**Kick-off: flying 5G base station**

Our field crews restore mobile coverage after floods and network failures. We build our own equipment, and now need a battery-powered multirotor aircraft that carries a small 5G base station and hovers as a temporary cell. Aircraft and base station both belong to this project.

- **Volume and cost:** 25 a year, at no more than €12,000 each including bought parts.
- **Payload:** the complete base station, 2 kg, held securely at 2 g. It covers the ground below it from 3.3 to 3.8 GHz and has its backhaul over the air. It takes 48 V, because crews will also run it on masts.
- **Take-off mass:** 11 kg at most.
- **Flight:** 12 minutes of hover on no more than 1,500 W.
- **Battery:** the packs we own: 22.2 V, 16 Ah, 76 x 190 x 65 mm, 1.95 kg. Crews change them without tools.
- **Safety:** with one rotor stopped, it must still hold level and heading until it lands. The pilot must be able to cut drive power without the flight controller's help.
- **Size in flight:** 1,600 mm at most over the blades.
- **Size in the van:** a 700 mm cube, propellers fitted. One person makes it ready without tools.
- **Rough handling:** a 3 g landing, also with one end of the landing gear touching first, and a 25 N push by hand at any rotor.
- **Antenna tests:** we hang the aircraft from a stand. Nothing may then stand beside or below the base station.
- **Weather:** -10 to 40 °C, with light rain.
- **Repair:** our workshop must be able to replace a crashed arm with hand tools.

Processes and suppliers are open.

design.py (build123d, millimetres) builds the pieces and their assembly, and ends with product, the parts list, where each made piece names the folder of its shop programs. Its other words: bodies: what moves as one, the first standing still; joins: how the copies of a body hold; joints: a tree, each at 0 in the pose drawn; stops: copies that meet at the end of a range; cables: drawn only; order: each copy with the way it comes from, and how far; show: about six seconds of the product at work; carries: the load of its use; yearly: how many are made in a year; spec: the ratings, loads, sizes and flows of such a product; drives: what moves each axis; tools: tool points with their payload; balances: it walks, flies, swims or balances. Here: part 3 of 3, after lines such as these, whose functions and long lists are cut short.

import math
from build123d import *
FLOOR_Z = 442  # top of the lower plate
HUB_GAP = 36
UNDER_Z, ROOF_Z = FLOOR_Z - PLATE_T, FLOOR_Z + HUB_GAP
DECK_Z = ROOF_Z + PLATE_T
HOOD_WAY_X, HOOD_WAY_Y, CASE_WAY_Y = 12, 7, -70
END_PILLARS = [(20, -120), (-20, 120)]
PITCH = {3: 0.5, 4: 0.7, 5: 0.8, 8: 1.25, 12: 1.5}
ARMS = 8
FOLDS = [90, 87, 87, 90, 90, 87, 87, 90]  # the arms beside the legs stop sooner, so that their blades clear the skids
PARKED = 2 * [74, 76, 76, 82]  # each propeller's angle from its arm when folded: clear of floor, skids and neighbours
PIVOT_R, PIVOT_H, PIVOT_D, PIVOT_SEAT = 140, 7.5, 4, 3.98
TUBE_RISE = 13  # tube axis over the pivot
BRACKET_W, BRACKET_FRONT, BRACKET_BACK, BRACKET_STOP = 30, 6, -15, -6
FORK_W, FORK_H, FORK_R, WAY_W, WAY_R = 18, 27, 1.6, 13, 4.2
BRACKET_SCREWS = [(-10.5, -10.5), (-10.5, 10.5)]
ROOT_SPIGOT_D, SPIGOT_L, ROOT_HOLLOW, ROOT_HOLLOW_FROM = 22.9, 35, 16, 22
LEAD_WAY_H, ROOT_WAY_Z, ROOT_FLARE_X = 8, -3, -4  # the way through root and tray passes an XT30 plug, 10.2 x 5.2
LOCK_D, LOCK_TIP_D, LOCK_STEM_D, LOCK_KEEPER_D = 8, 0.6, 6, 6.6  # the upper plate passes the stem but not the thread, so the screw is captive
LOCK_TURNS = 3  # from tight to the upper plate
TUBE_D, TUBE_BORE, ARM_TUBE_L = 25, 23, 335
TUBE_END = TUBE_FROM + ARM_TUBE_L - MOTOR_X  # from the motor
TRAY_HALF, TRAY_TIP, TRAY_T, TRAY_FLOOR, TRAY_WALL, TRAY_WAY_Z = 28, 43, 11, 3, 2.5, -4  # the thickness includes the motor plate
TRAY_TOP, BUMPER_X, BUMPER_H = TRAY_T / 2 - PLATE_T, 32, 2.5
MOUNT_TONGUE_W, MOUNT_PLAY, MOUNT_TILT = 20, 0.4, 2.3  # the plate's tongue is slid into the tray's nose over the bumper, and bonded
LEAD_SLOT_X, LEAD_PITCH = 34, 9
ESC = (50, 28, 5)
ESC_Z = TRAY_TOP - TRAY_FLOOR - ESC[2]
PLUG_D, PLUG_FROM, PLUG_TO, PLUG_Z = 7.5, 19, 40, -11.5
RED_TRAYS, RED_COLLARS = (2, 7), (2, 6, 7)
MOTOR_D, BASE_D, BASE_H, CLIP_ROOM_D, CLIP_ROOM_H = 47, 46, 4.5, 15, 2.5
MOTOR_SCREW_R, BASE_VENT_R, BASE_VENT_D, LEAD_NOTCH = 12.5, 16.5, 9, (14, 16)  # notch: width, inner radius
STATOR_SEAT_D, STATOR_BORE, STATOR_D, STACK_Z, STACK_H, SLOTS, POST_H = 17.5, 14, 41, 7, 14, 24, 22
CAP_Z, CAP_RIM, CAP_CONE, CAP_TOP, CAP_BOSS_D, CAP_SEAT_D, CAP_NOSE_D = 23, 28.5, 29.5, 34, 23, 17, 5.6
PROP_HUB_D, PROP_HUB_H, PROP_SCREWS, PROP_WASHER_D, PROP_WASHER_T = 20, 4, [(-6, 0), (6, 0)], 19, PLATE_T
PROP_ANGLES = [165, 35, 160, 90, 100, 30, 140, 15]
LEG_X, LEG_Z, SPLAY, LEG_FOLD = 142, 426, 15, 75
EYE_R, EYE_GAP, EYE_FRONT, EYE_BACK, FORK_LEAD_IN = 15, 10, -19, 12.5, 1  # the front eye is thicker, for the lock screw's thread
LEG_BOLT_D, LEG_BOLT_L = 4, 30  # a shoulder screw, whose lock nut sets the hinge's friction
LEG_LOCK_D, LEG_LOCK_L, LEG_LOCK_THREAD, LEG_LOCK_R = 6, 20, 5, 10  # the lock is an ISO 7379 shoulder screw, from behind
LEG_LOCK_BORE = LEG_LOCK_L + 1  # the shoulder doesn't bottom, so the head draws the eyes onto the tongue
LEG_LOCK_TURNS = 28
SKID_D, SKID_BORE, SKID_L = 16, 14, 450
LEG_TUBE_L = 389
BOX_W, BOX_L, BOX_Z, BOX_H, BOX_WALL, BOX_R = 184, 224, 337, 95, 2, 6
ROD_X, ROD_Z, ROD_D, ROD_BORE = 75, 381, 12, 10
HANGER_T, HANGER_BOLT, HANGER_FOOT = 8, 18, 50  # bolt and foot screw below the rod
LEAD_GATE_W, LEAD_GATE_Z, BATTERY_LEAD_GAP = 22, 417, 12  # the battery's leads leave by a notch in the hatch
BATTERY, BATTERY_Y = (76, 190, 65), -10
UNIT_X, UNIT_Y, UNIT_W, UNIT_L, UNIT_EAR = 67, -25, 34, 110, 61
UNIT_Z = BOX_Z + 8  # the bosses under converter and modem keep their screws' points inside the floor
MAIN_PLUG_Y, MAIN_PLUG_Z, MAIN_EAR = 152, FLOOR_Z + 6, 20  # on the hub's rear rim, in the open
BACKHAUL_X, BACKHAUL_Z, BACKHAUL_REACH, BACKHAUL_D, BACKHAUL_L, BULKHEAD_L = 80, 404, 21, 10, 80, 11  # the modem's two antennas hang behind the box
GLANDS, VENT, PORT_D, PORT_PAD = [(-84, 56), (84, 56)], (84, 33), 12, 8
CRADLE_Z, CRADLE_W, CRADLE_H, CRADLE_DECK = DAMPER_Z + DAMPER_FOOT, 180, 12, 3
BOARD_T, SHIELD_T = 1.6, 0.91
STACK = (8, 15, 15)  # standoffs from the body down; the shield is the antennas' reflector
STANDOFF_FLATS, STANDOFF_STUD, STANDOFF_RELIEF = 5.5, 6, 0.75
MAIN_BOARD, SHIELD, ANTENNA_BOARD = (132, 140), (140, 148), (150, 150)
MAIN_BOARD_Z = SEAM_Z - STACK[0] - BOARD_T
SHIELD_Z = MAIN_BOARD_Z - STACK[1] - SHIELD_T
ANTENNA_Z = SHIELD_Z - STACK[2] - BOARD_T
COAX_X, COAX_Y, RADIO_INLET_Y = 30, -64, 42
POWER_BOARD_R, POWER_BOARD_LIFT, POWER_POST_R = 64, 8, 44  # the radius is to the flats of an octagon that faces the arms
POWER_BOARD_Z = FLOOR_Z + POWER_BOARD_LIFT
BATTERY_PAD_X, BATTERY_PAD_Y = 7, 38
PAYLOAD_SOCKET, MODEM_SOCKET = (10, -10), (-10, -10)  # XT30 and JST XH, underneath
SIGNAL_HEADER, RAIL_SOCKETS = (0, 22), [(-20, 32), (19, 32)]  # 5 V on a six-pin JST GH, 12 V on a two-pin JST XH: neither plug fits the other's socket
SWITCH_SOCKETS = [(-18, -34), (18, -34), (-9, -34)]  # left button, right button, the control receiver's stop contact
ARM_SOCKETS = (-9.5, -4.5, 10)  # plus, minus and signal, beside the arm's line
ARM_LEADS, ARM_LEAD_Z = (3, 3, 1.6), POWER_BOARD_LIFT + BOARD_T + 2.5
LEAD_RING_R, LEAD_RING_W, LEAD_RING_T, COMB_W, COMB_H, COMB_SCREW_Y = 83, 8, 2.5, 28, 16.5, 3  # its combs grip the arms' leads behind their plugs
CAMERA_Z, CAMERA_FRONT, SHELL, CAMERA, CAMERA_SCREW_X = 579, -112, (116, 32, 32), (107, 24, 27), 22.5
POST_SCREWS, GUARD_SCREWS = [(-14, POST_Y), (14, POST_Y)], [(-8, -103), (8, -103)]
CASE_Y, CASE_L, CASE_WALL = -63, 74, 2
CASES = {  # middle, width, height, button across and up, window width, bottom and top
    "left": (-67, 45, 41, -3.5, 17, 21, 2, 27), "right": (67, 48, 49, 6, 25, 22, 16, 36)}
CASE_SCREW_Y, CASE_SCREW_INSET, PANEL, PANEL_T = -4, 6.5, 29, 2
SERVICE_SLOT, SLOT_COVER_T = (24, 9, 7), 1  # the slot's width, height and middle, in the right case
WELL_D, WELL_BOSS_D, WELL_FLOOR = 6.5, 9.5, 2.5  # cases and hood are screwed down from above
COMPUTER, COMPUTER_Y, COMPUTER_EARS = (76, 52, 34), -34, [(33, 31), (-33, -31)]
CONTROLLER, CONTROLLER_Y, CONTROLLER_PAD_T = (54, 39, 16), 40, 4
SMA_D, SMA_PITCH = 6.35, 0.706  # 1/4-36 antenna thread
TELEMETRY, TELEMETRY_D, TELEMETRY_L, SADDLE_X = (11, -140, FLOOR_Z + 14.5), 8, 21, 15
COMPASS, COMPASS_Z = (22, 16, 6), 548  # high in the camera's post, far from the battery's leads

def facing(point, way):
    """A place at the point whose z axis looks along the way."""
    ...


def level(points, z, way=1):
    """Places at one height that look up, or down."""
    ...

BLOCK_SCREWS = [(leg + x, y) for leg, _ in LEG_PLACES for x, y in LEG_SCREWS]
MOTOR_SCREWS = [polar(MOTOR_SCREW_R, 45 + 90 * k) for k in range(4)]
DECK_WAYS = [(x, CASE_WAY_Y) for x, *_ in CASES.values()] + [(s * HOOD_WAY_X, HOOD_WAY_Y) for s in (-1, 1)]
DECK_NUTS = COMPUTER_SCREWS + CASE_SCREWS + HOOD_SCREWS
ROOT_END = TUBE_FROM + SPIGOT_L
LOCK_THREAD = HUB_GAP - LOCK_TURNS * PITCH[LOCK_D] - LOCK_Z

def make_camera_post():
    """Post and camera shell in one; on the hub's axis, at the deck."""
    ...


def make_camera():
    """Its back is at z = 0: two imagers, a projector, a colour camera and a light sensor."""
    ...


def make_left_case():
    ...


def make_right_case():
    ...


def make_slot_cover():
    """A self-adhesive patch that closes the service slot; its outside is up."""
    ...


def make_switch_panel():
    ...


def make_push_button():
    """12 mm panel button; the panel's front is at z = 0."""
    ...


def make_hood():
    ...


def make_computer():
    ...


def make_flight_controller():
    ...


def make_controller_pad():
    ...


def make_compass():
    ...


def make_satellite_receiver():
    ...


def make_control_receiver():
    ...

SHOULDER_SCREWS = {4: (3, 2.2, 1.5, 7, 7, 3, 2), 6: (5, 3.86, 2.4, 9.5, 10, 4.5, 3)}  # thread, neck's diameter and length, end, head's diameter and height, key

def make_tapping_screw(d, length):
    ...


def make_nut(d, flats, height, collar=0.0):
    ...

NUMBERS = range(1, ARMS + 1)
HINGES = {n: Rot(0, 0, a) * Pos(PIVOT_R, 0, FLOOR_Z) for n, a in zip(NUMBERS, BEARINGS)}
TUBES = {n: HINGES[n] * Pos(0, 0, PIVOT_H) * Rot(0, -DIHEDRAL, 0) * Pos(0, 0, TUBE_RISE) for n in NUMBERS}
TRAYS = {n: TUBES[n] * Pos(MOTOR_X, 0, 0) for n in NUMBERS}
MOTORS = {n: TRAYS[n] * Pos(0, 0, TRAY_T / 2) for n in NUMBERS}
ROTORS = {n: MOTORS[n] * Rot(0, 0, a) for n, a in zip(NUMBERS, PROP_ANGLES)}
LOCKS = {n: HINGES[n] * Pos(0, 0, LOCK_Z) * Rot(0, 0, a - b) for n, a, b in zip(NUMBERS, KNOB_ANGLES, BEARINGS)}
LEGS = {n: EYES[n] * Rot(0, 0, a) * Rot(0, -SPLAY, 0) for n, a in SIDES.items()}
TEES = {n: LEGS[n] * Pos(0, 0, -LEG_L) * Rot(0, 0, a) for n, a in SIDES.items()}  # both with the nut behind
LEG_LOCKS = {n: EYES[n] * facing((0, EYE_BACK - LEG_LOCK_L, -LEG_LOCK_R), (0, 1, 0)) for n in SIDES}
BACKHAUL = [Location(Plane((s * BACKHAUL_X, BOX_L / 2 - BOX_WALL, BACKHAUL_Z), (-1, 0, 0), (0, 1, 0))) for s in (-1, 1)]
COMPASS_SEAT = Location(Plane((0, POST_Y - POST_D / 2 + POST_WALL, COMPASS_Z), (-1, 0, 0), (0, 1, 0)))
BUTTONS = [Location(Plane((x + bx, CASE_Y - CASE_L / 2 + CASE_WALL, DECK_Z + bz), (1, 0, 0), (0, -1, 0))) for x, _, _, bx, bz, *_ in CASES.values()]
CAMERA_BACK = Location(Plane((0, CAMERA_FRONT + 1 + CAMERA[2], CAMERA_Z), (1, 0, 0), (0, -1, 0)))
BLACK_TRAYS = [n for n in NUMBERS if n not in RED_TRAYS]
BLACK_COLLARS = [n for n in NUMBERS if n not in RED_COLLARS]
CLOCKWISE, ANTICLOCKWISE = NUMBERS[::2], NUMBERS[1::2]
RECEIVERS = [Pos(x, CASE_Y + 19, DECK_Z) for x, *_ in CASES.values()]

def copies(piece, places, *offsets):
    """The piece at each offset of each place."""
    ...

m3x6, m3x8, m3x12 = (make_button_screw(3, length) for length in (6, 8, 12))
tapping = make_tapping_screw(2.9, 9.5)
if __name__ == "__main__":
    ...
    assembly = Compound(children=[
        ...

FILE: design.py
        Pos(0, 0, DECK_Z) * make_camera_post(),  # Camera post-1
        *copies(make_tapping_screw(2.9, 19), level(POST_SCREWS, ROOF_Z, -1)),  # Post screw
        COMPASS_SEAT * make_compass(),  # Compass-1
        CAMERA_BACK * make_camera(),  # Camera-1
        *copies(m3x8, [facing((x, CAMERA_FRONT + SHELL[2], CAMERA_Z), (0, 1, 0)) for x in (-CAMERA_SCREW_X, CAMERA_SCREW_X)]),  # Camera screw
        Pos(CASES["left"][0], CASE_Y, DECK_Z) * make_left_case(),  # Left case-1
        Pos(CASES["right"][0], CASE_Y, DECK_Z) * make_right_case(),  # Right case-1
        *copies(make_switch_panel(), BUTTONS, Pos(0, 0, -PANEL_T)),  # Switch panel
        BUTTONS[1] * Pos(-1, SERVICE_SLOT[2] - CASES["right"][4], CASE_WALL) * make_slot_cover(),  # Slot cover-1
        *copies(make_push_button(), BUTTONS),  # Push button
        *copies(make_nut(12, 14, 3), BUTTONS, Pos(0, 0, -PANEL_T - 3)),  # Button nut
        RECEIVERS[0] * make_satellite_receiver(),  # Satellite receiver-1
        RECEIVERS[1] * make_control_receiver(),  # Control receiver-1
        Pos(0, 0, DECK_Z) * make_hood(),  # Hood-1
        *copies(tapping, level(GUARD_SCREWS, ROOF_Z, -1)),  # Guard screw
        Pos(0, COMPUTER_Y, DECK_Z) * make_computer(),  # Computer-1
        *copies(m3x6, level(DECK_NUTS, DECK_Z + WELL_FLOOR)),  # Deck screw
        Pos(0, CONTROLLER_Y, DECK_Z) * make_controller_pad(),  # Controller pad-1
        Pos(0, CONTROLLER_Y, DECK_Z + CONTROLLER_PAD_T) * make_flight_controller(),  # Flight controller-1
    ])

# ================================================================ Product
BLACK, WHITE, RED, CARBON = "#1b1c1f plastic", "#f1efec paint", "#ee3d1c plastic", "#222325 plastic"
ANODISED, BRIGHT, DARK_STEEL = "black anodised", "aluminium", "blackened steel"
AL = "aluminium 6061-T6"


def made(folder, material, finish, **more):
    return {"folder": folder, "material": material, "finish": finish, **more}


def bought(name, material, finish, grams, **more):
    return {"bought": name, "material": material, "finish": finish, "grams": grams, **more}


def standard(name, finish=DARK_STEEL):
    return {"bought": name, "finish": finish}


def thread(male, d, start, end, pitch=None):
    return {"male": male, "d": d, "pitch": pitch or PITCH[d], "from": list(start), "to": list(end)}


def tube(d, bore, length):
    return bought(f"carbon fibre tube {d} x {bore} x {length}, 3K twill, cut and drilled to order", "carbon fibre", CARBON, round(math.pi / 4 * (d * d - bore * bore) * length * 0.00155))


def shoulder_screw(name, d, finish, grams, material="alloy steel 12.9"):
    size, _, neck, end, *_ = SHOULDER_SCREWS[d]
    return bought(name, material, finish, grams, threads=[thread(True, size, (0, 0, -neck), (0, 0, -end))])


def sma(male, start, end):
    return [thread(male, SMA_D, start, end, SMA_PITCH)]


def standoff(length, grams):
    return bought(f"male-female hexagon standoff M3 x {length} + 6, 5.5 across flats, brass", "brass", "brass", grams,
                  threads=[thread(True, 3, (0, 0, -STANDOFF_RELIEF), (0, 0, -STANDOFF_STUD)), thread(False, 3, (0, 0, length), (0, 0, length - STANDOFF_STUD))])


MOTOR = "brushless outrunner motor 4114, 24 slots, 22 poles, 400 KV, 22.2 V 500 W, rated for rain, complete and balanced"
MAIN_CONNECTOR = "anti-spark battery connector, 6 mm bullets, 120 A, 180 A for 10 s"
PIECES = {
    "Lower plate": made("lower_plate", AL, ANODISED),
    "Upper plate": made("upper_plate", AL, ANODISED),
    "Pillar": made("pillar", AL, BRIGHT),
    "Leg block": made("leg_block", AL, ANODISED),
    "Lifting eye": made("lifting_eye", AL, ANODISED),
    "Lead ring": made("lead_ring", "PA12", BLACK),
    "Power board": made("power_board", "FR4", "black"),
    "Telemetry saddle": made("telemetry_saddle", "PA12", BLACK),
    "Arm bracket": made("arm_bracket", AL, ANODISED, threads=[thread(False, LOCK_D, (0, 0, HUB_GAP), (0, 0, FORK_H))]),
    "Lock screw": made("lock_screw", "alloy steel 42CrMo4", "zinc steel", threads=[thread(True, LOCK_D, (0, 0, LOCK_THREAD), (0, 0, LOCK_D / 2))]),
    "Lock knob": made("lock_knob", "PA12", RED),
    "Arm root": made("arm_root", "aluminium 7075-T6", ANODISED),
    "Black collar": made("tube_collar", "PA12", BLACK),
    "Red collar": made("tube_collar", "PA12", RED),
    "Black motor tray": made("motor_tray", "PA12", BLACK),
    "Red motor tray": made("motor_tray", "PA12", RED),
    "Motor plate": made("motor_plate", AL, ANODISED),
    "Propeller washer": made("propeller_washer", AL, ANODISED),
    "Leg bracket": made("leg_bracket", AL, ANODISED, threads=[thread(False, LEG_LOCK_THREAD, (0, EYE_BACK - LEG_LOCK_BORE, -LEG_LOCK_R), (0, EYE_FRONT, -LEG_LOCK_R))]),
    "Leg socket": made("leg_socket", "aluminium 7075-T6", ANODISED),
    "Leg plug": made("leg_plug", AL, BRIGHT),
    "Tee": made("tee", "PA12", BLACK),
    "Skid cap": made("skid_cap", "rubber EPDM", "#ee3d1c rubber"),
    "Box": made("box", "PA12", "#26282b plastic"),
    "Box lid": made("box_lid", "PA12", BLACK),
    "Hatch": made("hatch", "PA12", "#26282b plastic"),
    "Battery tray": made("battery_tray", AL, ANODISED),
    "Battery pad": made("battery_pad", "rubber EPDM", "black rubber"),
    "Hanger": made("hanger", "PA12", BLACK),
    "Cradle": made("cradle", "PA12", BLACK),
    "Fin cover": made("fin_cover", "PA12", "#d5d3d0 paint"),
    "Radio body": made("radio_body", "aluminium A356", WHITE),
    "Radio board": made("radio_board", "FR4", "green"),
    "Radio shield": made("radio_shield", "aluminium 5052-H32", BRIGHT),
    "Antenna board": made("antenna_board", "FR4", "green"),
    "Radio gasket": made("radio_gasket", "foam", "black rubber"),  # closed-cell EPDM sponge
    "Radome": made("radome", "PA12", WHITE),
    "Camera base": made("camera_base", "PA12", WHITE),
    "Camera post": made("camera_post", "PA12", WHITE),
    "Left case": made("left_case", "PA12", WHITE),
    "Right case": made("right_case", "PA12", WHITE),
    "Switch panel": made("switch_panel", "ABS", BLACK),
    "Slot cover": made("slot_cover", "rubber EPDM", "black rubber"),
    "Hood": made("hood", "PA12", WHITE),
    "Controller pad": made("controller_pad", "foam", "dark grey"),
    "Arm tube": tube(TUBE_D, TUBE_BORE, ARM_TUBE_L),
    "Leg tube": tube(TUBE_D, TUBE_BORE, LEG_TUBE_L),
    "Skid tube": tube(SKID_D, SKID_BORE, SKID_L),
    "Payload rod": tube(ROD_D, ROD_BORE, BOX_L + 2 * HANGER_T),
    "Propeller CW": bought("carbon fibre propeller 14 x 5.5, clockwise", "carbon fibre", "#2b2d31 plastic", 19),
    "Propeller CCW": bought("carbon fibre propeller 14 x 5.5, anticlockwise", "carbon fibre", "#2b2d31 plastic", 19),
    "Motor base": bought(MOTOR, "aluminium", BRIGHT, 24, threads=[thread(False, 3, (x, y, 0), (x, y, BASE_H)) for x, y in MOTOR_SCREWS]),
    "Stator": bought(MOTOR, "copper on silicon steel", "copper", 76),
    "Rotor cap": bought(MOTOR, "aluminium", BRIGHT, 25, threads=[thread(False, 3, (x, y, CAP_TOP), (x, y, CAP_Z)) for x, y in PROP_SCREWS]),
    "Rotor can": bought(MOTOR, "steel", "black paint", 23),
    "Magnet ring": bought(MOTOR, "neodymium magnet", "nickel", 20),
    "Speed controller": bought("brushless speed controller 40 A, 6S 22.2 V, potted, under-motor type", "aluminium", ANODISED, 22),
    "Phase plug": bought("three-pole bullet connector 3.5 mm, 40 A, sleeved", "PA6", "#ff5a1e plastic", 5),
    "Telemetry radio": bought("telemetry radio stick 5.8 GHz, 5 V 0.5 W", "aluminium", BRIGHT, 5, threads=sma(True, (0, 0, 0), (0, 0, -4))),
    "Telemetry antenna": bought("cloverleaf antenna 5.8 GHz with SMA plug", "ABS", BLACK, 5, threads=sma(False, (0, 0, 0), (-4.5, 0, 0))),
    "Battery": bought("lithium polymer battery 6S 22.2 V 16 Ah 15C, with protection board and thermistor", "lithium polymer", "#3a4a66 plastic", 1950),
    "Battery strap": bought("hook-and-loop strap 20 x 330", "fabric", "black fabric", 6, flexible=True),
    "Main socket": bought(MAIN_CONNECTOR + ", socket", "PA6", "#d9b310 plastic", 18),
    "Main plug": bought(MAIN_CONNECTOR + ", plug", "PA6", "#d9b310 plastic", 18),
    "Converter": bought("DC-DC converter 18-30 V to 48 V 150 W", "aluminium", BRIGHT, 170),
    "Modem": bought("5G backhaul modem with Ethernet, PTP clock and two antenna ports, 12 V 8 W", "aluminium", "dark grey paint", 95),

    "Modem antenna": bought("5G dipole antenna, 1.7 to 6 GHz, with right-angle SMA plug", "ABS", BLACK, 10, threads=sma(False, (0, 0, BULKHEAD_L - 5), (0, 0, BULKHEAD_L))),
    "Antenna socket": bought("SMA bulkhead socket on a coaxial lead", "brass", "brass", 4, threads=sma(True, (0, 0, 0), (0, 0, BULKHEAD_L))),
    "Antenna nut": bought("SMA panel nut 1/4-36", "brass", "brass", 0.4, threads=sma(False, (0, 0, 0), (0, 0, 1.7))),
    "Grommet": bought("open cable grommet for a 56 mm hole, bore 50", "rubber EPDM", "black rubber", 4),
    "Deck grommet": bought("rubber grommet for a 16 mm hole, 16 x 12, 2 mm panel", "rubber", "black rubber", 1.44, flexible=True),
    "Damper": bought("silicone damping grommet 16 x 10 for a 13 mm hole", "silicone", "dark grey", 1.5),
    "Radio module": bought("5G small-cell radio module, band n78, 2 x 2 MIMO, with filters, reference oscillator and PTP timing, 12 V 30 W", "aluminium", BRIGHT, 45),
    "Thermal pad": bought("thermal pad 48 x 48 x 2.5, 6 W/mK", "silicone", "light blue", 16),
    "Vent": bought("pressure vent M12 x 1.5, IP68", "PA6", "light grey plastic", 2, threads=[thread(True, PORT_D, (0, 0, 0), (0, 0, -8))]),
    "Camera": bought("stereo depth camera, USB, 5 V 2.5 W", "aluminium", "#2e2e30 paint", 90, inside="black",
                     threads=[thread(False, 3, (x, 0, 0), (x, 0, 5)) for x in (-CAMERA_SCREW_X, CAMERA_SCREW_X)]),
    "Computer": bought("companion computer, 12 V 10 W, finned case", "aluminium", ANODISED, 130),
    "Flight controller": bought("flight controller with IMU and barometer, 5 V 2 W", "ABS", "dark grey plastic", 40),
    "Compass": bought("three-axis compass module, I2C, 5 V 0.1 W", "ABS", BLACK, 3),
    "Satellite receiver": bought("GNSS receiver with patch antenna, 5 V 0.3 W", "ABS", BLACK, 18),
    "Control receiver": bought("radio control receiver 2.4 GHz with a stop contact, 5 V 0.3 W", "ABS", BLACK, 8),
    "Push button": bought("latching push button for a 12 mm hole, head 16, 2 A", "stainless steel 304", "stainless steel", 5.8, threads=[thread(True, 12, (0, 0, 0), (0, 0, -12), 0.75)]),
    "Button nut": bought("panel nut M12 x 0.75", "nickel brass", "nickel", 1.1, threads=[thread(False, 12, (0, 0, 0), (0, 0, 3), 0.75)]),
    "Board spacer": bought("aluminium round spacer M3 x 8, threaded, outside 6", "aluminium", BRIGHT, 0.5, threads=[thread(False, 3, (0, 0, 0), (0, 0, POWER_BOARD_LIFT))]),
    "Motor sleeve": bought("aluminium round spacer M3 x 3, plain, outside 6", "aluminium", BRIGHT, 0.16),
    "Damper sleeve": bought("aluminium round spacer M4 x 10, plain, outside 8", "aluminium", BRIGHT, 1),
    "Short standoff": standoff(STACK[0], 1.78),
    "Long standoff": standoff(STACK[1], 3.34),
    "Hatch screw": bought("knurled thumb screw M3 x 8, with collar, head 12 x 7.5", "stainless steel 303", "stainless steel", 3.6, threads=[thread(True, 3, (0, 0, 0), (0, 0, -8))]),
    **dict.fromkeys(["Hanger washer", "Damper washer"], bought("large or penny washer ISO7093 M5, 15 x 1, zinc steel", "zinc steel", "zinc steel", 1.2)),
    **dict.fromkeys(["Lower plate screw", "Upper plate screw", "Camera screw", "Leg screw"], standard("ISO7380 M3x8", "stainless steel")),
    **dict.fromkeys(["Antenna screw", "Deck screw"], standard("ISO7380 M3x6")),
    **dict.fromkeys(["Propeller screw", "Leg bracket screw", "Lifting eye screw", "Cradle screw", "Radome screw"], standard("ISO7380 M3x12")),
    **dict.fromkeys(["Saddle screw", "Ring screw", "Guard screw", "Unit screw"], standard("TAPPING 2.9x9.5")),
    **dict.fromkeys(["Hatch insert", "Cradle insert", "Radome insert"], standard("INSERT M3x5", "brass")),
    **dict.fromkeys(["Tee nut", "Skid nut", "Socket nut", "Leg pivot nut"], standard("ISO10511 M3")),
    "Board screw": standard("ISO7380 M3x5"),
    "Root screw": standard("ISO7380 M3x4"),
    "Socket screw": standard("ISO7380 M3x10"),
    "Motor screw": standard("ISO7380 M3x14"),
    "Skid bolt": standard("ISO7380 M3x25"),
    "Box screw": standard("ISO7380 M4x16"),
    "Radio bolt": standard("ISO7380 M4x25"),
    "Tee bolt": standard("ISO10642 M3x35"),
    "Leg pivot bolt": shoulder_screw("shoulder screw 4 x 30, M3, stainless steel 303", LEG_BOLT_D, "stainless steel", 4.1, "stainless steel 303"),
    "Leg lock screw": shoulder_screw("shoulder screw 6 x 20, M5, ISO 7379, 12.9", LEG_LOCK_D, DARK_STEEL, 8.2),
    "Hanger bolt": standard("ISO4762 M5x16"),
    "Collar screw": standard("TAPPING 2.2x8", "stainless steel"),
    "Post screw": standard("TAPPING 2.9x19"),
    "Deck nut": standard("CLINCH M3", "zinc steel"),
    "Box insert": standard("INSERT M4x6", "brass"),
    "Hanger insert": standard("INSERT M5x7", "brass"),
    "Pivot pin": standard("ISO2338 4x30", "stainless steel"),
    "Knob pin": bought("slotted spring pin ISO 8752 2.5 x 12, heavy duty, 4.38 kN", "spring steel", DARK_STEEL, 0.274, flexible=True),
    "Lock washer": bought("self-adhesive rubber washer 5.6 x 12 x 3, EPDM", "rubber EPDM", "black rubber", 0.3),
    "Gland": standard("GLAND M12", "light grey plastic"),
}

X, Y, Z = Vector(1, 0, 0), Vector(0, 1, 0), Vector(0, 0, 1)
HERE = Pos()


def spot(place, point=(0, 0, 0)):
    return [round(v, 3) for v in (place * Pos(point)).position]


def heading(place, way):
    return [round(v, 5) for v in (place * Pos(Vector(way).normalized())).position - place.position]


def named(piece, *numbers):
    return [f"{piece}-{k}" for k in numbers]


def run(piece, count, first=1):
    return named(piece, *range(first, first + count))


def share(piece, n, count=1):
    """The copies that belong to arm or leg n."""
    return run(piece, count, (n - 1) * count + 1)


def either(n, first, first_arms, second, second_arms):
    return f"{first}-{list(first_arms).index(n) + 1}" if n in first_arms else f"{second}-{list(second_arms).index(n) + 1}"


COLLAR_OF = {n: either(n, "Red collar", RED_COLLARS, "Black collar", BLACK_COLLARS) for n in NUMBERS}
TRAY_OF = {n: either(n, "Red motor tray", RED_TRAYS, "Black motor tray", BLACK_TRAYS) for n in NUMBERS}
PROP_OF = {n: either(n, "Propeller CW", CLOCKWISE, "Propeller CCW", ANTICLOCKWISE) for n in NUMBERS}
PLUG_OF = {n: [] if n in RED_TRAYS else named("Phase plug", BLACK_TRAYS.index(n) + 1) for n in NUMBERS}


def kit(n, counts):
    return [copy for piece, count in counts.items() for copy in share(piece, n, count)]


BODIES = {"frame": ["Lower plate-1"]}
for n in NUMBERS:
    BODIES[f"arm {n}"] = [COLLAR_OF[n], TRAY_OF[n], *PLUG_OF[n], *kit(n, {
        "Arm root": 1, "Arm tube": 1, "Root screw": 1, "Collar screw": 2, "Motor plate": 1, "Motor sleeve": 4, "Speed controller": 1, "Motor screw": 4, "Motor base": 1, "Stator": 1})]
    BODIES[f"rotor {n}"] = [PROP_OF[n], *kit(n, {"Rotor cap": 1, "Rotor can": 1, "Magnet ring": 1, "Propeller washer": 1, "Propeller screw": 2})]
    BODIES[f"knob {n}"] = kit(n, {"Lock screw": 1, "Lock knob": 1, "Knob pin": 1})
for n in LEGS:
    BODIES[f"leg {n}"] = kit(n, {
        "Leg socket": 1, "Leg screw": 2, "Leg plug": 1, "Leg tube": 1, "Tee": 1, "Tee bolt": 1, "Tee nut": 1, "Skid tube": 1, "Skid bolt": 1, "Skid nut": 1, "Skid cap": 2})
    BODIES[f"leg lock screw {n}"] = share("Leg lock screw", n)

# Screws in metal without a lock nut get medium threadlocker; those of the hatch and the leg locks have a nylon patch
JOINS = [
    ["Grommet-1", "Lower plate-1", "snap"], ["Telemetry radio-1", "Telemetry saddle-1", "glue"], ["Battery pad-1", "Battery tray-1", "glue"], ["Main plug-1", "Main socket-1", "press"],
    ["Radio module-1", "Radio board-1", "solder"], ["Thermal pad-1", "Radio body-1", "glue"], ["Compass-1", "Camera post-1", "glue"],
    ["Switch panel-1", "Left case-1", "glue"], ["Switch panel-2", "Right case-1", "glue"], ["Slot cover-1", "Right case-1", "glue"], ["Flight controller-1", "Controller pad-1", "glue"],
    *[[copy, "Upper plate-1", "glue"] for copy in ("Controller pad-1", "Satellite receiver-1", "Control receiver-1")],
    *[[copy, other, "tie"] for copy in run("Battery strap", 2) for other in ("Battery-1", "Battery tray-1")],
    *[[copy, "Box-1", "glue"] for copy in run("Payload rod", 2)],
    *[[copy, "Box-1", "press"] for copy in run("Box insert", 4) + run("Hatch insert", 2) + run("Hanger insert", 4)],
    *[[copy, "Cradle-1", "press"] for copy in run("Cradle insert", 4)],
    *[[copy, "Cradle-1", "snap"] for copy in run("Damper", 4)],
    *[[copy, "Radome-1", "press"] for copy in run("Radome insert", 6)],
    *[[copy, "Upper plate-1", "press"] for copy in run("Deck nut", len(DECK_NUTS))],
    *[[copy, "Upper plate-1", "snap"] for copy in run("Deck grommet", len(DECK_WAYS))],
    *[[f"Leg plug-{n}", f"Leg tube-{n}", "glue"] for n in LEGS],
    *[[copy, f"Skid tube-{n}", "press"] for n in LEGS for copy in share("Skid cap", n, 2)]]
for n in NUMBERS:
    JOINS += [
        [f"Pivot pin-{n}", f"Arm bracket-{n}", "press"], [f"Lock washer-{n}", "Upper plate-1", "glue"], [f"Motor plate-{n}", TRAY_OF[n], "glue"],
        *[[f"Knob pin-{n}", copy, "press"] for copy in (f"Lock screw-{n}", f"Lock knob-{n}")],
        *[[copy, f"Arm tube-{n}", "glue"] for copy in (f"Arm root-{n}", TRAY_OF[n], COLLAR_OF[n])],
        *[[copy, f"Speed controller-{n}", "solder"] for copy in PLUG_OF[n]]]

UNLOCKED, LEG_UNLOCKED = 360 * LOCK_TURNS, 360 * LEG_LOCK_TURNS
PARKING = {n: parked - angle for n, parked, angle in zip(NUMBERS, PARKED, PROP_ANGLES)}
JOINTS, STOPS, DRIVES = [], [], []
# The aircraft is folded as it stands on its skids; a hanging arm's weight keeps it on its stop
for n, fold in zip(NUMBERS, FOLDS):
    JOINTS += [
        {"name": f"lock {n}", "type": "screw", "on": "frame", "moves": f"knob {n}", "at": spot(LOCKS[n]), "axis": [0, 0, 1], "pitch": PITCH[LOCK_D], "range": [0, UNLOCKED]},
        {"name": f"fold {n}", "type": "hinge", "on": "frame", "moves": f"arm {n}", "at": spot(HINGES[n], (0, 0, PIVOT_H)), "axis": heading(HINGES[n], Y),
         "range": [0, fold], "holds_by": [f"Lock screw-{n}", f"Arm root-{n}"], "after": {f"rotor {n}": PARKING[n], f"lock {n}": UNLOCKED}},
        {"name": f"rotor {n}", "type": "hinge", "on": f"arm {n}", "moves": f"rotor {n}", "at": spot(MOTORS[n]), "axis": heading(MOTORS[n], Z)}]
    STOPS += [{"joint": f"fold {n}", "at": 0, "between": [f"Arm root-{n}", f"Arm bracket-{n}"]},
              {"joint": f"fold {n}", "at": fold, "between": [f"Arm root-{n}", "Lower plate-1"]},
              {"joint": f"lock {n}", "at": UNLOCKED, "between": [f"Lock screw-{n}", "Upper plate-1"]}]
    # 400 KV is 0.024 N m an ampere: 13 A steady, 22 A peak, 7500 rpm
    DRIVES += [{"joint": f"rotor {n}", "by": [f"Stator-{n}", f"Magnet ring-{n}"], "rated": 0.3, "peak": 0.5, "speed": 45000, "brake": False}]
for n in LEGS:
    JOINTS += [
        {"name": f"leg lock {n}", "type": "screw", "on": "frame", "moves": f"leg lock screw {n}", "at": spot(LEG_LOCKS[n]), "axis": [0, 1, 0],
         "pitch": PITCH[LEG_LOCK_THREAD], "range": [0, LEG_UNLOCKED], "comes_out": True},
        {"name": f"leg {n}", "type": "hinge", "on": "frame", "moves": f"leg {n}", "at": spot(LEGS[n]), "axis": heading(LEGS[n], -Y), "range": [0, LEG_FOLD],
         "after": {f"leg lock {n}": LEG_UNLOCKED}, "holds_by": [f"Leg lock screw-{n}", f"Leg socket-{n}"], "lifted": True}]
    STOPS += [{"joint": f"leg {n}", "at": angle, "between": [f"Leg socket-{n}", f"Leg bracket-{n}"]} for angle in (0, LEG_FOLD)]


def lead(d, colour, *legs):
    """A cable through legs of (body, place, [(point, way), ...])."""
    return {"d": d, "finish": f"{colour} rubber", "through": [[body, spot(place, p), heading(place, w)] for body, place, points in legs for p, w in points]}


def fixed(d, colour, *points):
    return lead(d, colour, ("frame", HERE, points))


def pair(d, gap, *points):
    """A red and a black lead side by side."""
    return [fixed(d, colour, *[(Vector(p) + Vector(gap) * s / 2, w) for p, w in points]) for s, colour in ((1, "red"), (-1, "black"))]


def arm_leads(n):
    """Plus, minus and signal: from the board's edge through a comb, a bow with the fold's 20 mm of slack, the bracket and the tube, to the speed controller."""
    edge, comb, way_z = POWER_BOARD_R - PIVOT_R, LEAD_RING_R + LEAD_RING_W / 2 - PIVOT_R, PIVOT_H + TUBE_RISE + ROOT_WAY_Z
    quarter, leads = (BRACKET_BACK - comb) / 4, []
    for socket, d, (colour, y, bow, lift) in zip(ARM_SOCKETS, ARM_LEADS, (("red", -2.4, 17, -3), ("black", 0.6, 20, 0.5), ("white", 3, 26, 3.5))):
        z = (ARM_LEAD_Z + way_z) / 2 + lift
        slack = [((comb + quarter, (socket + bow) / 2, z), Y), ((comb + 2 * quarter, bow, z), X), ((comb + 3 * quarter, (bow + y) / 2, z), -Y)]
        leads.append(lead(d, colour,
                          ("frame", HINGES[n], [((edge, socket, ARM_LEAD_Z), X), ((comb, socket, ARM_LEAD_Z), X), *slack, ((BRACKET_BACK, y, way_z), X)]),
                          (f"arm {n}", TUBES[n], [((ROOT_FLARE_X, y, ROOT_WAY_Z), X), ((ROOT_END, y, ROOT_WAY_Z), X)]),
                          (f"arm {n}", TRAYS[n], [((TUBE_END - SPIGOT_L, y, ROOT_WAY_Z), X), ((-ESC[0] / 2, y, ROOT_WAY_Z), X)])))
    return leads


def phase_leads(n):
    """Out of the base's notch and down through the tray's tip: into the plug, or in a loop back to the controller."""
    top, leads = TRAY_T / 2, []
    for side in (-1, 0, 1):
        y = side * LEAD_PITCH
        start = [((LEAD_NOTCH[1] + 1, side * 4, top + STACK_Z - 1.5), (0.8, 0, -1)), ((BASE_D / 2 + 1, side * 4.5, top + 2.5), X)]
        if n in RED_TRAYS:
            way = [((LEAD_SLOT_X, side * 5, -3), -Z), ((14, side * 3.2, -18), -X), ((-20, side * 3.2, ESC_Z), (-0.6, 0, 1))]
        else:
            way = [((LEAD_SLOT_X, y * 0.8, -2), (0, side * 0.3, -1)), ((LEAD_SLOT_X, y, PLUG_Z + PLUG_D / 2), -Z)]
        leads.append(lead(3, "black" if n in RED_TRAYS else "orange", (f"arm {n}", TRAYS[n], start + way)))
    return leads


def to_switch_socket(start, socket):
    """From a case's grommet, under the roof, down into a socket of the power board."""
    (x, y), (end_x, end_y) = start, socket
    return ((x, y, ROOF_Z - 2), -Z), (((x + end_x) / 2, (y + end_y) / 2, ROOF_Z - 10), (end_x - x, end_y - y, 0)), ((end_x, end_y, BOARD_TOP + 5), -Z)


def switch_lead(k):
    """A twin lead from a button's tabs, down through the deck."""
    x, y = DECK_WAYS[k][0] - 1, DECK_WAYS[k][1] + 1
    return fixed(2, "black", (spot(BUTTONS[k], (0, 0, -22)), Y), ((x, y, DECK_Z + 4), -Z), *to_switch_socket((x, y), SWITCH_SOCKETS[k]))


def unit_leads(d, gap, socket, side, height):
    """From a plug under the power board to a unit in the box, with slack to plug it in before the box goes up."""
    x, y = socket
    return pair(d, (0, gap, 0), ((x, y, FLOOR_Z - 2), -Z), ((x + side * 13, y, 426), X * side), ((side * 70, y, 426), X * side), ((side * 84, y, 412), -Z),
                ((side * 70, y, 398), X * -side), ((side * 58, y, 386), -Z), ((side * 58, y, UNIT_Z + height), -Z))


def to_controller(x):
    """Up through a grommet under the hood, into the flight controller's front."""
    return ((x, HOOD_WAY_Y, ROOF_Z - 1), Z), ((x, CONTROLLER_Y - CONTROLLER[1] / 2, DECK_Z + CONTROLLER_PAD_T + 8), Y)


def receiver_lead(place, x):
    at = place.position
    return fixed(1.6, "grey", ((at.X + 2, at.Y - 13.5, at.Z + 7), -Y), ((at.X + 2, CASE_WAY_Y + 2, at.Z), -Z), ((at.X * 0.7, at.Y - 8, ROOF_Z - 12), (-at.X, 60, 0)),
                 ((x, HOOD_WAY_Y - 12, ROOF_Z - 10), Y), *to_controller(x))


def radio_lead(side, colour):
    """From the converter or the modem, through the box's floor and a gland, to the radio board's edge."""
    x, y = GLANDS[side > 0]
    return fixed(5, colour, ((x - side * 8, UNIT_Y + UNIT_L / 2, UNIT_Z + 17), Y), ((x, y, BOX_Z + 1), -Z), ((x, y, MAIN_BOARD_Z + 16), -Z),
                 ((side * MAIN_BOARD[0] / 2, RADIO_INLET_Y, MAIN_BOARD_Z - 4), (-side, -0.8, 0)))


BOARD_TOP = POWER_BOARD_Z + BOARD_T
# Rails:  22.2 V, 180 A peak   battery with its protection board, anti-spark plug on the rear rim (the hard disconnect), 8 AWG pair, power board
#         22.2 V, 22 A peak    each arm: 1.4 milliohm MOSFET, 30 A fuse and XT30 on the power board, 16 AWG pair, 40 A speed controller, three phase leads, stator
#         22.2 V, 5 A          MOSFET, 7.5 A fuse and XT30 on the power board, 16 AWG pair, converter; its 48 V go through the right gland to the radio board
#         12 V, 2 A            2 A fuse, regulator and two-pin XH sockets on the power board: computer (which feeds the camera's 5 V over USB) and modem
#         5 V, 2 A             2 A fuse, regulator and six-pin GH socket on the power board: flight controller, which feeds compass, both receivers and the telemetry radio
# Stop:   the left button and the control receiver's stop contact, in series, hold the eight arms' MOSFETs on; either one cuts the drives' power in 0.1 s,
#         whatever the flight controller does. The rotors start only when armed from the transmitter. The right button switches the converter's MOSFET.
# Signals: flight controller, ten-core lead, power board, one white lead an arm; Ethernet from the modem through the left gland;
#         two coaxial leads to the antenna board, and two from the modem to its antennas.
# The 8 AWG pair is soldered from above before the deck goes on; every other lead is plugged.
CABLES = [
    *[cable for n in NUMBERS for cable in arm_leads(n) + phase_leads(n)],
    *pair(6, (BATTERY_LEAD_GAP, 0, 0), ((0, BATTERY_Y + BATTERY[1] / 2, LEAD_GATE_Z - 8), Y), ((0, BOX_L / 2 - 2, LEAD_GATE_Z), Y), ((0, BOX_L / 2 + 8, LEAD_GATE_Z), Y),
          ((0, MAIN_PLUG_Y + 20, MAIN_PLUG_Z - 40), Y), ((0, MAIN_PLUG_Y + 40, MAIN_PLUG_Z - 20), Z), ((0, MAIN_PLUG_Y + 20, MAIN_PLUG_Z), -Y)),
    *pair(6, (2 * BATTERY_PAD_X, 0, 0), ((0, MAIN_PLUG_Y - 24, MAIN_PLUG_Z), -Y), ((0, LEAD_RING_R - 8, BOARD_TOP + 19), -Y), ((0, BATTERY_PAD_Y + 19, BOARD_TOP + 19), -Y),
          ((0, BATTERY_PAD_Y, BOARD_TOP), -Z)),
    *unit_leads(3, 5, PAYLOAD_SOCKET, 1, 26), *unit_leads(2, 2.5, MODEM_SOCKET, -1, 22),
    fixed(1.8, "grey", ((-60, 22, UNIT_Z + 22), Z), ((-64, 50, BACKHAUL_Z), Y), (spot(BACKHAUL[0], (0, 0, -7)), Y)),
    fixed(1.8, "grey", ((-54, 22, UNIT_Z + 22), Z), ((-54, 40, 418), (0, 0.4, 1)), ((-38, 50, 434), X), ((50, 50, 434), X), (spot(BACKHAUL[1], (0, 0, -7)), Y)),
    radio_lead(1, "black"), radio_lead(-1, "blue"),
    *[fixed(1.4, "grey", ((x, COAX_Y, MAIN_BOARD_Z + BOARD_T + 1.5), -Y), ((x, -SHIELD[1] / 2 - 7, SHIELD_Z + 4), -Z), ((x, COAX_Y, ANTENNA_Z + BOARD_T + 1.5), Y)) for x in (-COAX_X, COAX_X)],
    fixed(3.5, "grey", ((*SIGNAL_HEADER, BOARD_TOP + 5), Z), *to_controller(8.5)),
    fixed(2.5, "red", ((*RAIL_SOCKETS[0], BOARD_TOP + 5), Z), ((-13, 20, ROOF_Z - 10), (0.4, -1, 0)), *to_controller(-9)),
    fixed(2.5, "yellow", ((*RAIL_SOCKETS[1], BOARD_TOP + 7), Z), ((HOOD_WAY_X + 2, 19, ROOF_Z - 11), (-0.4, -1, 0)), ((HOOD_WAY_X, HOOD_WAY_Y - 3.5, ROOF_Z - 1), Z),
          ((HOOD_WAY_X, COMPUTER_Y + COMPUTER[1] / 2, DECK_Z + 14), -Y)),
    fixed(2, "black", ((20, COMPUTER_Y + COMPUTER[1] / 2, DECK_Z + 22), Y), ((20, CONTROLLER_Y - CONTROLLER[1] / 2, DECK_Z + 16), Y)),
    fixed(3.5, "black", (spot(CAMERA_BACK), Y), ((0, -71, CAMERA_Z - 14), -Z), ((0, -72, DECK_Z + 30), -Z), ((0, COMPUTER_Y - COMPUTER[1] / 2, DECK_Z + 17), Y)),
    fixed(1.6, "grey", (spot(COMPASS_SEAT, (-6, -COMPASS[1] / 2, 3)), -Z), ((6, -68, DECK_Z + COMPUTER[2] + 1), Y), ((6, -6, DECK_Z + COMPUTER[2] + 1), Y),
          ((3, CONTROLLER_Y - CONTROLLER[1] / 2, DECK_Z + 16), Y)),
    fixed(1.6, "grey", (Vector(TELEMETRY) + X * TELEMETRY_L, X), (Vector(TELEMETRY) + (TELEMETRY_L + 5, 2, 7), (0, 0.4, 1)), ((28, -120, ROOF_Z - 5), (-0.2, 1, 0)),
          ((24, -85, ROOF_Z - 5), Y), ((12.5, HOOD_WAY_Y - 12, ROOF_Z - 10), Y), *to_controller(12.5)),
    receiver_lead(RECEIVERS[0], -15.5), receiver_lead(RECEIVERS[1], 15.5),
    fixed(1.6, "black", (spot(RECEIVERS[1], (-3, -13, 7)), -Y), ((DECK_WAYS[1][0] - 3, CASE_WAY_Y + 3, DECK_Z), -Z),
          *to_switch_socket((DECK_WAYS[1][0] - 3, CASE_WAY_Y + 3), SWITCH_SOCKETS[2])),
    switch_lead(0), switch_lead(1)]


def put(copies, way=None, travel=20, place=HERE, **more):
    step = {"put": [copies] if isinstance(copies, str) else copies, **more}
    return step if way is None else {**step, "from": heading(place, way), "travel": travel}


def group(name, *steps):
    return {"group": name, "steps": list(steps)}


def arm_steps(n):
    """The controller's leads are drawn through with their plugs on. The arm is locked to its bracket, keyed into the plate and screwed down at once."""
    tube, hinge = TUBES[n], HINGES[n]
    left, right = share("Collar screw", n, 2)
    motor = kit(n, dict.fromkeys(["Motor base", "Stator", "Rotor cap", "Rotor can", "Magnet ring"], 1))
    tilt = {"at": spot(TRAYS[n], (TUBE_END, 0, TRAY_TOP)), "axis": heading(tube, -Y), "angle": MOUNT_TILT}
    return [
        group(f"arm {n}", put(f"Arm tube-{n}"), put(f"Arm root-{n}", -X, 45, tube), put(f"Root screw-{n}", -Z, 12, tube), put(COLLAR_OF[n], X, 45, tube),
              put(TRAY_OF[n], X, 45, tube), put(left, -Y, 15, tube), put(right, Y, 15, tube), put(share("Motor sleeve", n, 4), Z, 10, tube),
              put(f"Motor plate-{n}", X, 75, tube * Rot(0, -MOUNT_TILT, 0), turn=tilt), put(motor, Z, 20, tube), put(f"Speed controller-{n}", -Z, 15, tube),
              put(share("Motor screw", n, 4), -Z, 25, tube), *[put(plug, -Z, 15, tube) for plug in PLUG_OF[n]],
              put(f"Arm bracket-{n}", -X, 25, hinge), put(f"Pivot pin-{n}", Y, 35, hinge), put(f"Lock screw-{n}", Z, 20)),
        put(f"@arm {n}", Z, 60), put(share("Lower plate screw", n, 2), -Z)]


def leg_steps(n):
    leg, tee, caps, screws = LEGS[n], TEES[n], share("Skid cap", n, 2), share("Leg screw", n, 2)
    return [
        group(f"leg {n}", put(f"Tee-{n}"), put(f"Skid tube-{n}", Y, 260, leg), put(f"Skid nut-{n}", Z, 45, leg), put(f"Skid bolt-{n}", -Z, 30, leg),
              put(caps[0], -Y, 30, tee), put(caps[1], Y, 30, tee), put(f"Leg tube-{n}", Z, 50, leg), put(f"Tee bolt-{n}", -Y, 40, tee), put(f"Tee nut-{n}", Y, 12, tee),
              put(f"Leg plug-{n}", Z, 40, leg), put(f"Leg socket-{n}", Z, 35, leg), put(screws[0], -X, 12, leg), put(screws[1], X, 12, leg)),
        put(f"@leg {n}", -Z, 40, leg), put(f"Leg pivot bolt-{n}", -Y, 40), put(f"Leg pivot nut-{n}", Y, 15), put(f"Leg lock screw-{n}", Y, 35)]


def both_ends(piece, travel):
    return [put(named(piece, 1, 2), -Y, travel), put(named(piece, 3, 4), Y, travel)]


def case_steps(k, case):
    return group(f"case {k}", put(f"Switch panel-{k}"), put(f"Push button-{k}", -Y, 30), put(f"Button nut-{k}", Y, 25),
                 put(case, path=[[0, -5, 0], [0, 0, 55]]))


BRACKET_COUNT = ARMS * len(BRACKET_SCREWS)
ORDER = [
    put("Lower plate-1"), put("Grommet-1", Z), put(run("Board spacer", 4), Z), put(run("Board screw", 4), -Z), put("Power board-1", Z), put(run("Board screw", 4, 5), Z),
    put("Lead ring-1", Z, 30), put(run("Ring screw", 4), -Z), put("Main socket-1", Z), put(run("Socket screw", 2), Z), put(run("Socket nut", 2), -Z),
    put("Telemetry saddle-1", Z), put("Saddle screw-1", -Z), put("Telemetry radio-1", X, 30), put("Telemetry antenna-1", -X, 10),
    put(run("Pillar", 2), Z), put(run("Lower plate screw", 2, BRACKET_COUNT + 1), -Z), put(run("Leg block", 2), Z), put(run("Leg bracket", 2), -Z), put(run("Leg bracket screw", 8), -Z),
    *[step for n in NUMBERS for step in arm_steps(n)],
    *[step for n in LEGS for step in leg_steps(n)],
    group("box", put("Box-1"), put(run("Box insert", 4), Z), put(run("Hatch insert", 2), Y), *both_ends("Hanger insert", 15), put(["Converter-1", "Modem-1"], Z, 100),
          put(run("Unit screw", 4), Z, 100), put(run("Antenna socket", 2), path=[[0, -25, 0], [0, 0, 45]]), put(run("Antenna nut", 2), Y),
          put(run("Payload rod", 2), Y, 250), put("Box lid-1", Z, 30)),
    case_steps(1, "Left case-1"), case_steps(2, "Right case-1"),
    group("deck", put("Upper plate-1"), put(run("Deck nut", len(DECK_NUTS)), -Z), put(run("Deck grommet", len(DECK_WAYS)), Z), put("Camera base-1", Z),
          put(run("Guard screw", 2), -Z), put("Camera post-1", Z, 80), put(run("Post screw", 2), -Z, 25), put("Compass-1", Y), put("Camera-1", -Y, 35),
          put(run("Camera screw", 2), Y, 12)),
    put("@deck", Z, 40), put(run("Upper plate screw", BRACKET_COUNT + len(END_PILLARS)), Z), put(run("Lifting eye", 2), Z), put(run("Lifting eye screw", len(BLOCK_SCREWS)), Z),
    put("@box", -Z, 40), put(run("Box screw", 4), Z, 65),
    put(["Controller pad-1", "Computer-1", "Satellite receiver-1", "Control receiver-1"], Z), put("Flight controller-1", Z), put(run("Deck screw", 2), Z, 45),
    put("Hood-1", Z, 45), put("@case 1", path=[[0, 0, 18], [-50, 0, 0]]), put("@case 2", path=[[0, 0, 18], [50, 0, 0]]), put("Slot cover-1", -Y, 10),
    put(run("Deck screw", len(DECK_NUTS) - 2, 3), Z, 60),
    put(run("Lock washer", ARMS), Z), put(run("Lock knob", ARMS), Z), *[put(f"Knob pin-{n}", math.copysign(1, LOCKS[n].position.Y) * Y) for n in NUMBERS],
    group("radome", put("Radome-1"), put(run("Radome insert", 6), Z), put("Radio gasket-1", Z)),
    group("main board", put("Radio board-1"), put("Radio module-1", Z)),
    group("cradle", put("Cradle-1"), *both_ends("Cradle insert", 12), put(run("Damper", 4), Z), put(run("Damper sleeve", 4), Z)),
    group("radio", put("Radio body-1"), put(run("Gland", 2) + ["Vent-1"], Z), put("Thermal pad-1", -Z), put(run("Short standoff", 4), -Z), put("@main board", -Z),
          put(run("Long standoff", 4), -Z), put("Radio shield-1", -Z), put(run("Long standoff", 4, 5), -Z), put("Antenna board-1", -Z), put(run("Antenna screw", 4), -Z),
          put("@radome", -Z, 60), put(run("Radome screw", 6), Z, 45), put("Fin cover-1", Z), put("@cradle", Z), put(run("Damper washer", 4), Z), put(run("Radio bolt", 4), Z, 35)),
    put("@radio", -Z, 30), *both_ends("Hanger", 15), *both_ends("Hanger washer", 10), *both_ends("Hanger bolt", 22), *both_ends("Cradle screw", 18),
    group("battery", put("Battery tray-1"), put("Battery pad-1", Z), put("Battery-1", Z), put(run("Battery strap", 2), in_place="tied")),
    put("@battery", Y, 240), put("Hatch-1", Y), put(run("Hatch screw", 2), Y), put(run("Modem antenna", 2), Y), put("Main plug-1", Y),
    *[step for n in NUMBERS for step in (put(PROP_OF[n], Z, 15, ROTORS[n]), put(f"Propeller washer-{n}", Z, 10, ROTORS[n]), put(share("Propeller screw", n, 2), Z, 20, ROTORS[n]))]]


def spun(turns):
    """All rotors so many turns from rest, each in its own sense."""
    return {f"rotor {n}": 360 * turns * (-1 if n in CLOCKWISE else 1) for n in NUMBERS}


def every(joint, value, numbers=NUMBERS):
    return {f"{joint} {n}": value for n in numbers}


SHOW = [
    {"move": spun(1), "seconds": 0.5}, {"move": spun(8), "seconds": 1.9, "steady": True},
    {"move": {f"rotor {n}": spun(9)[f"rotor {n}"] + PARKING[n] for n in NUMBERS}, "seconds": 0.6},
    {"move": every("lock", UNLOCKED), "seconds": 0.3}, {"move": {f"fold {n}": fold for n, fold in zip(NUMBERS, FOLDS)}, "seconds": 0.9}, {"move": every("fold", 0), "seconds": 0.8},
    {"move": every("lock", 0) | every("leg lock", LEG_UNLOCKED, LEGS), "seconds": 0.3}, {"move": every("leg", LEG_FOLD, LEGS), "seconds": 0.5},
    {"move": every("leg", 0, LEGS), "seconds": 0.5}, {"move": every("leg lock", 0, LEGS), "seconds": 0.3}]

product = {
    "name": "Octocopter with 5G base station",
    "yearly": 25,
    "pieces": PIECES,
    "bodies": BODIES,
    "joins": JOINS,
    "joints": JOINTS,
    "stops": STOPS,
    "drives": DRIVES,
    "tools": [{"on": "Cradle-1", "at": [0, 0, CRADLE_Z], "payload_kg": 2}],
    "balances": True,
    "cables": CABLES,
    "order": ORDER,
    "show": SHOW,
    "carries": [{"on": ["Cradle-1"], "newtons": 40}],  # the 2 kg radio at 2 g
    "spec": {
        "grams": 9500,
        "size": [None, None, 595], "volts": 22.2, "watts": 1500, "run_hours": 0.2,
        "loads": [{"on": TRAY_OF[n], "newtons": 25, "way": heading(MOTORS[n], way), "at": spot(MOTORS[n])} for n, way in ((1, Z), (2, -Z))]  # a rotor's full thrust; a hand's push
        + [{"on": "Skid tube-1", "newtons": 140, "way": [0, 0, 1], "at": spot(TEES[1])}]},  # one leg's share of a landing at 3 g
}
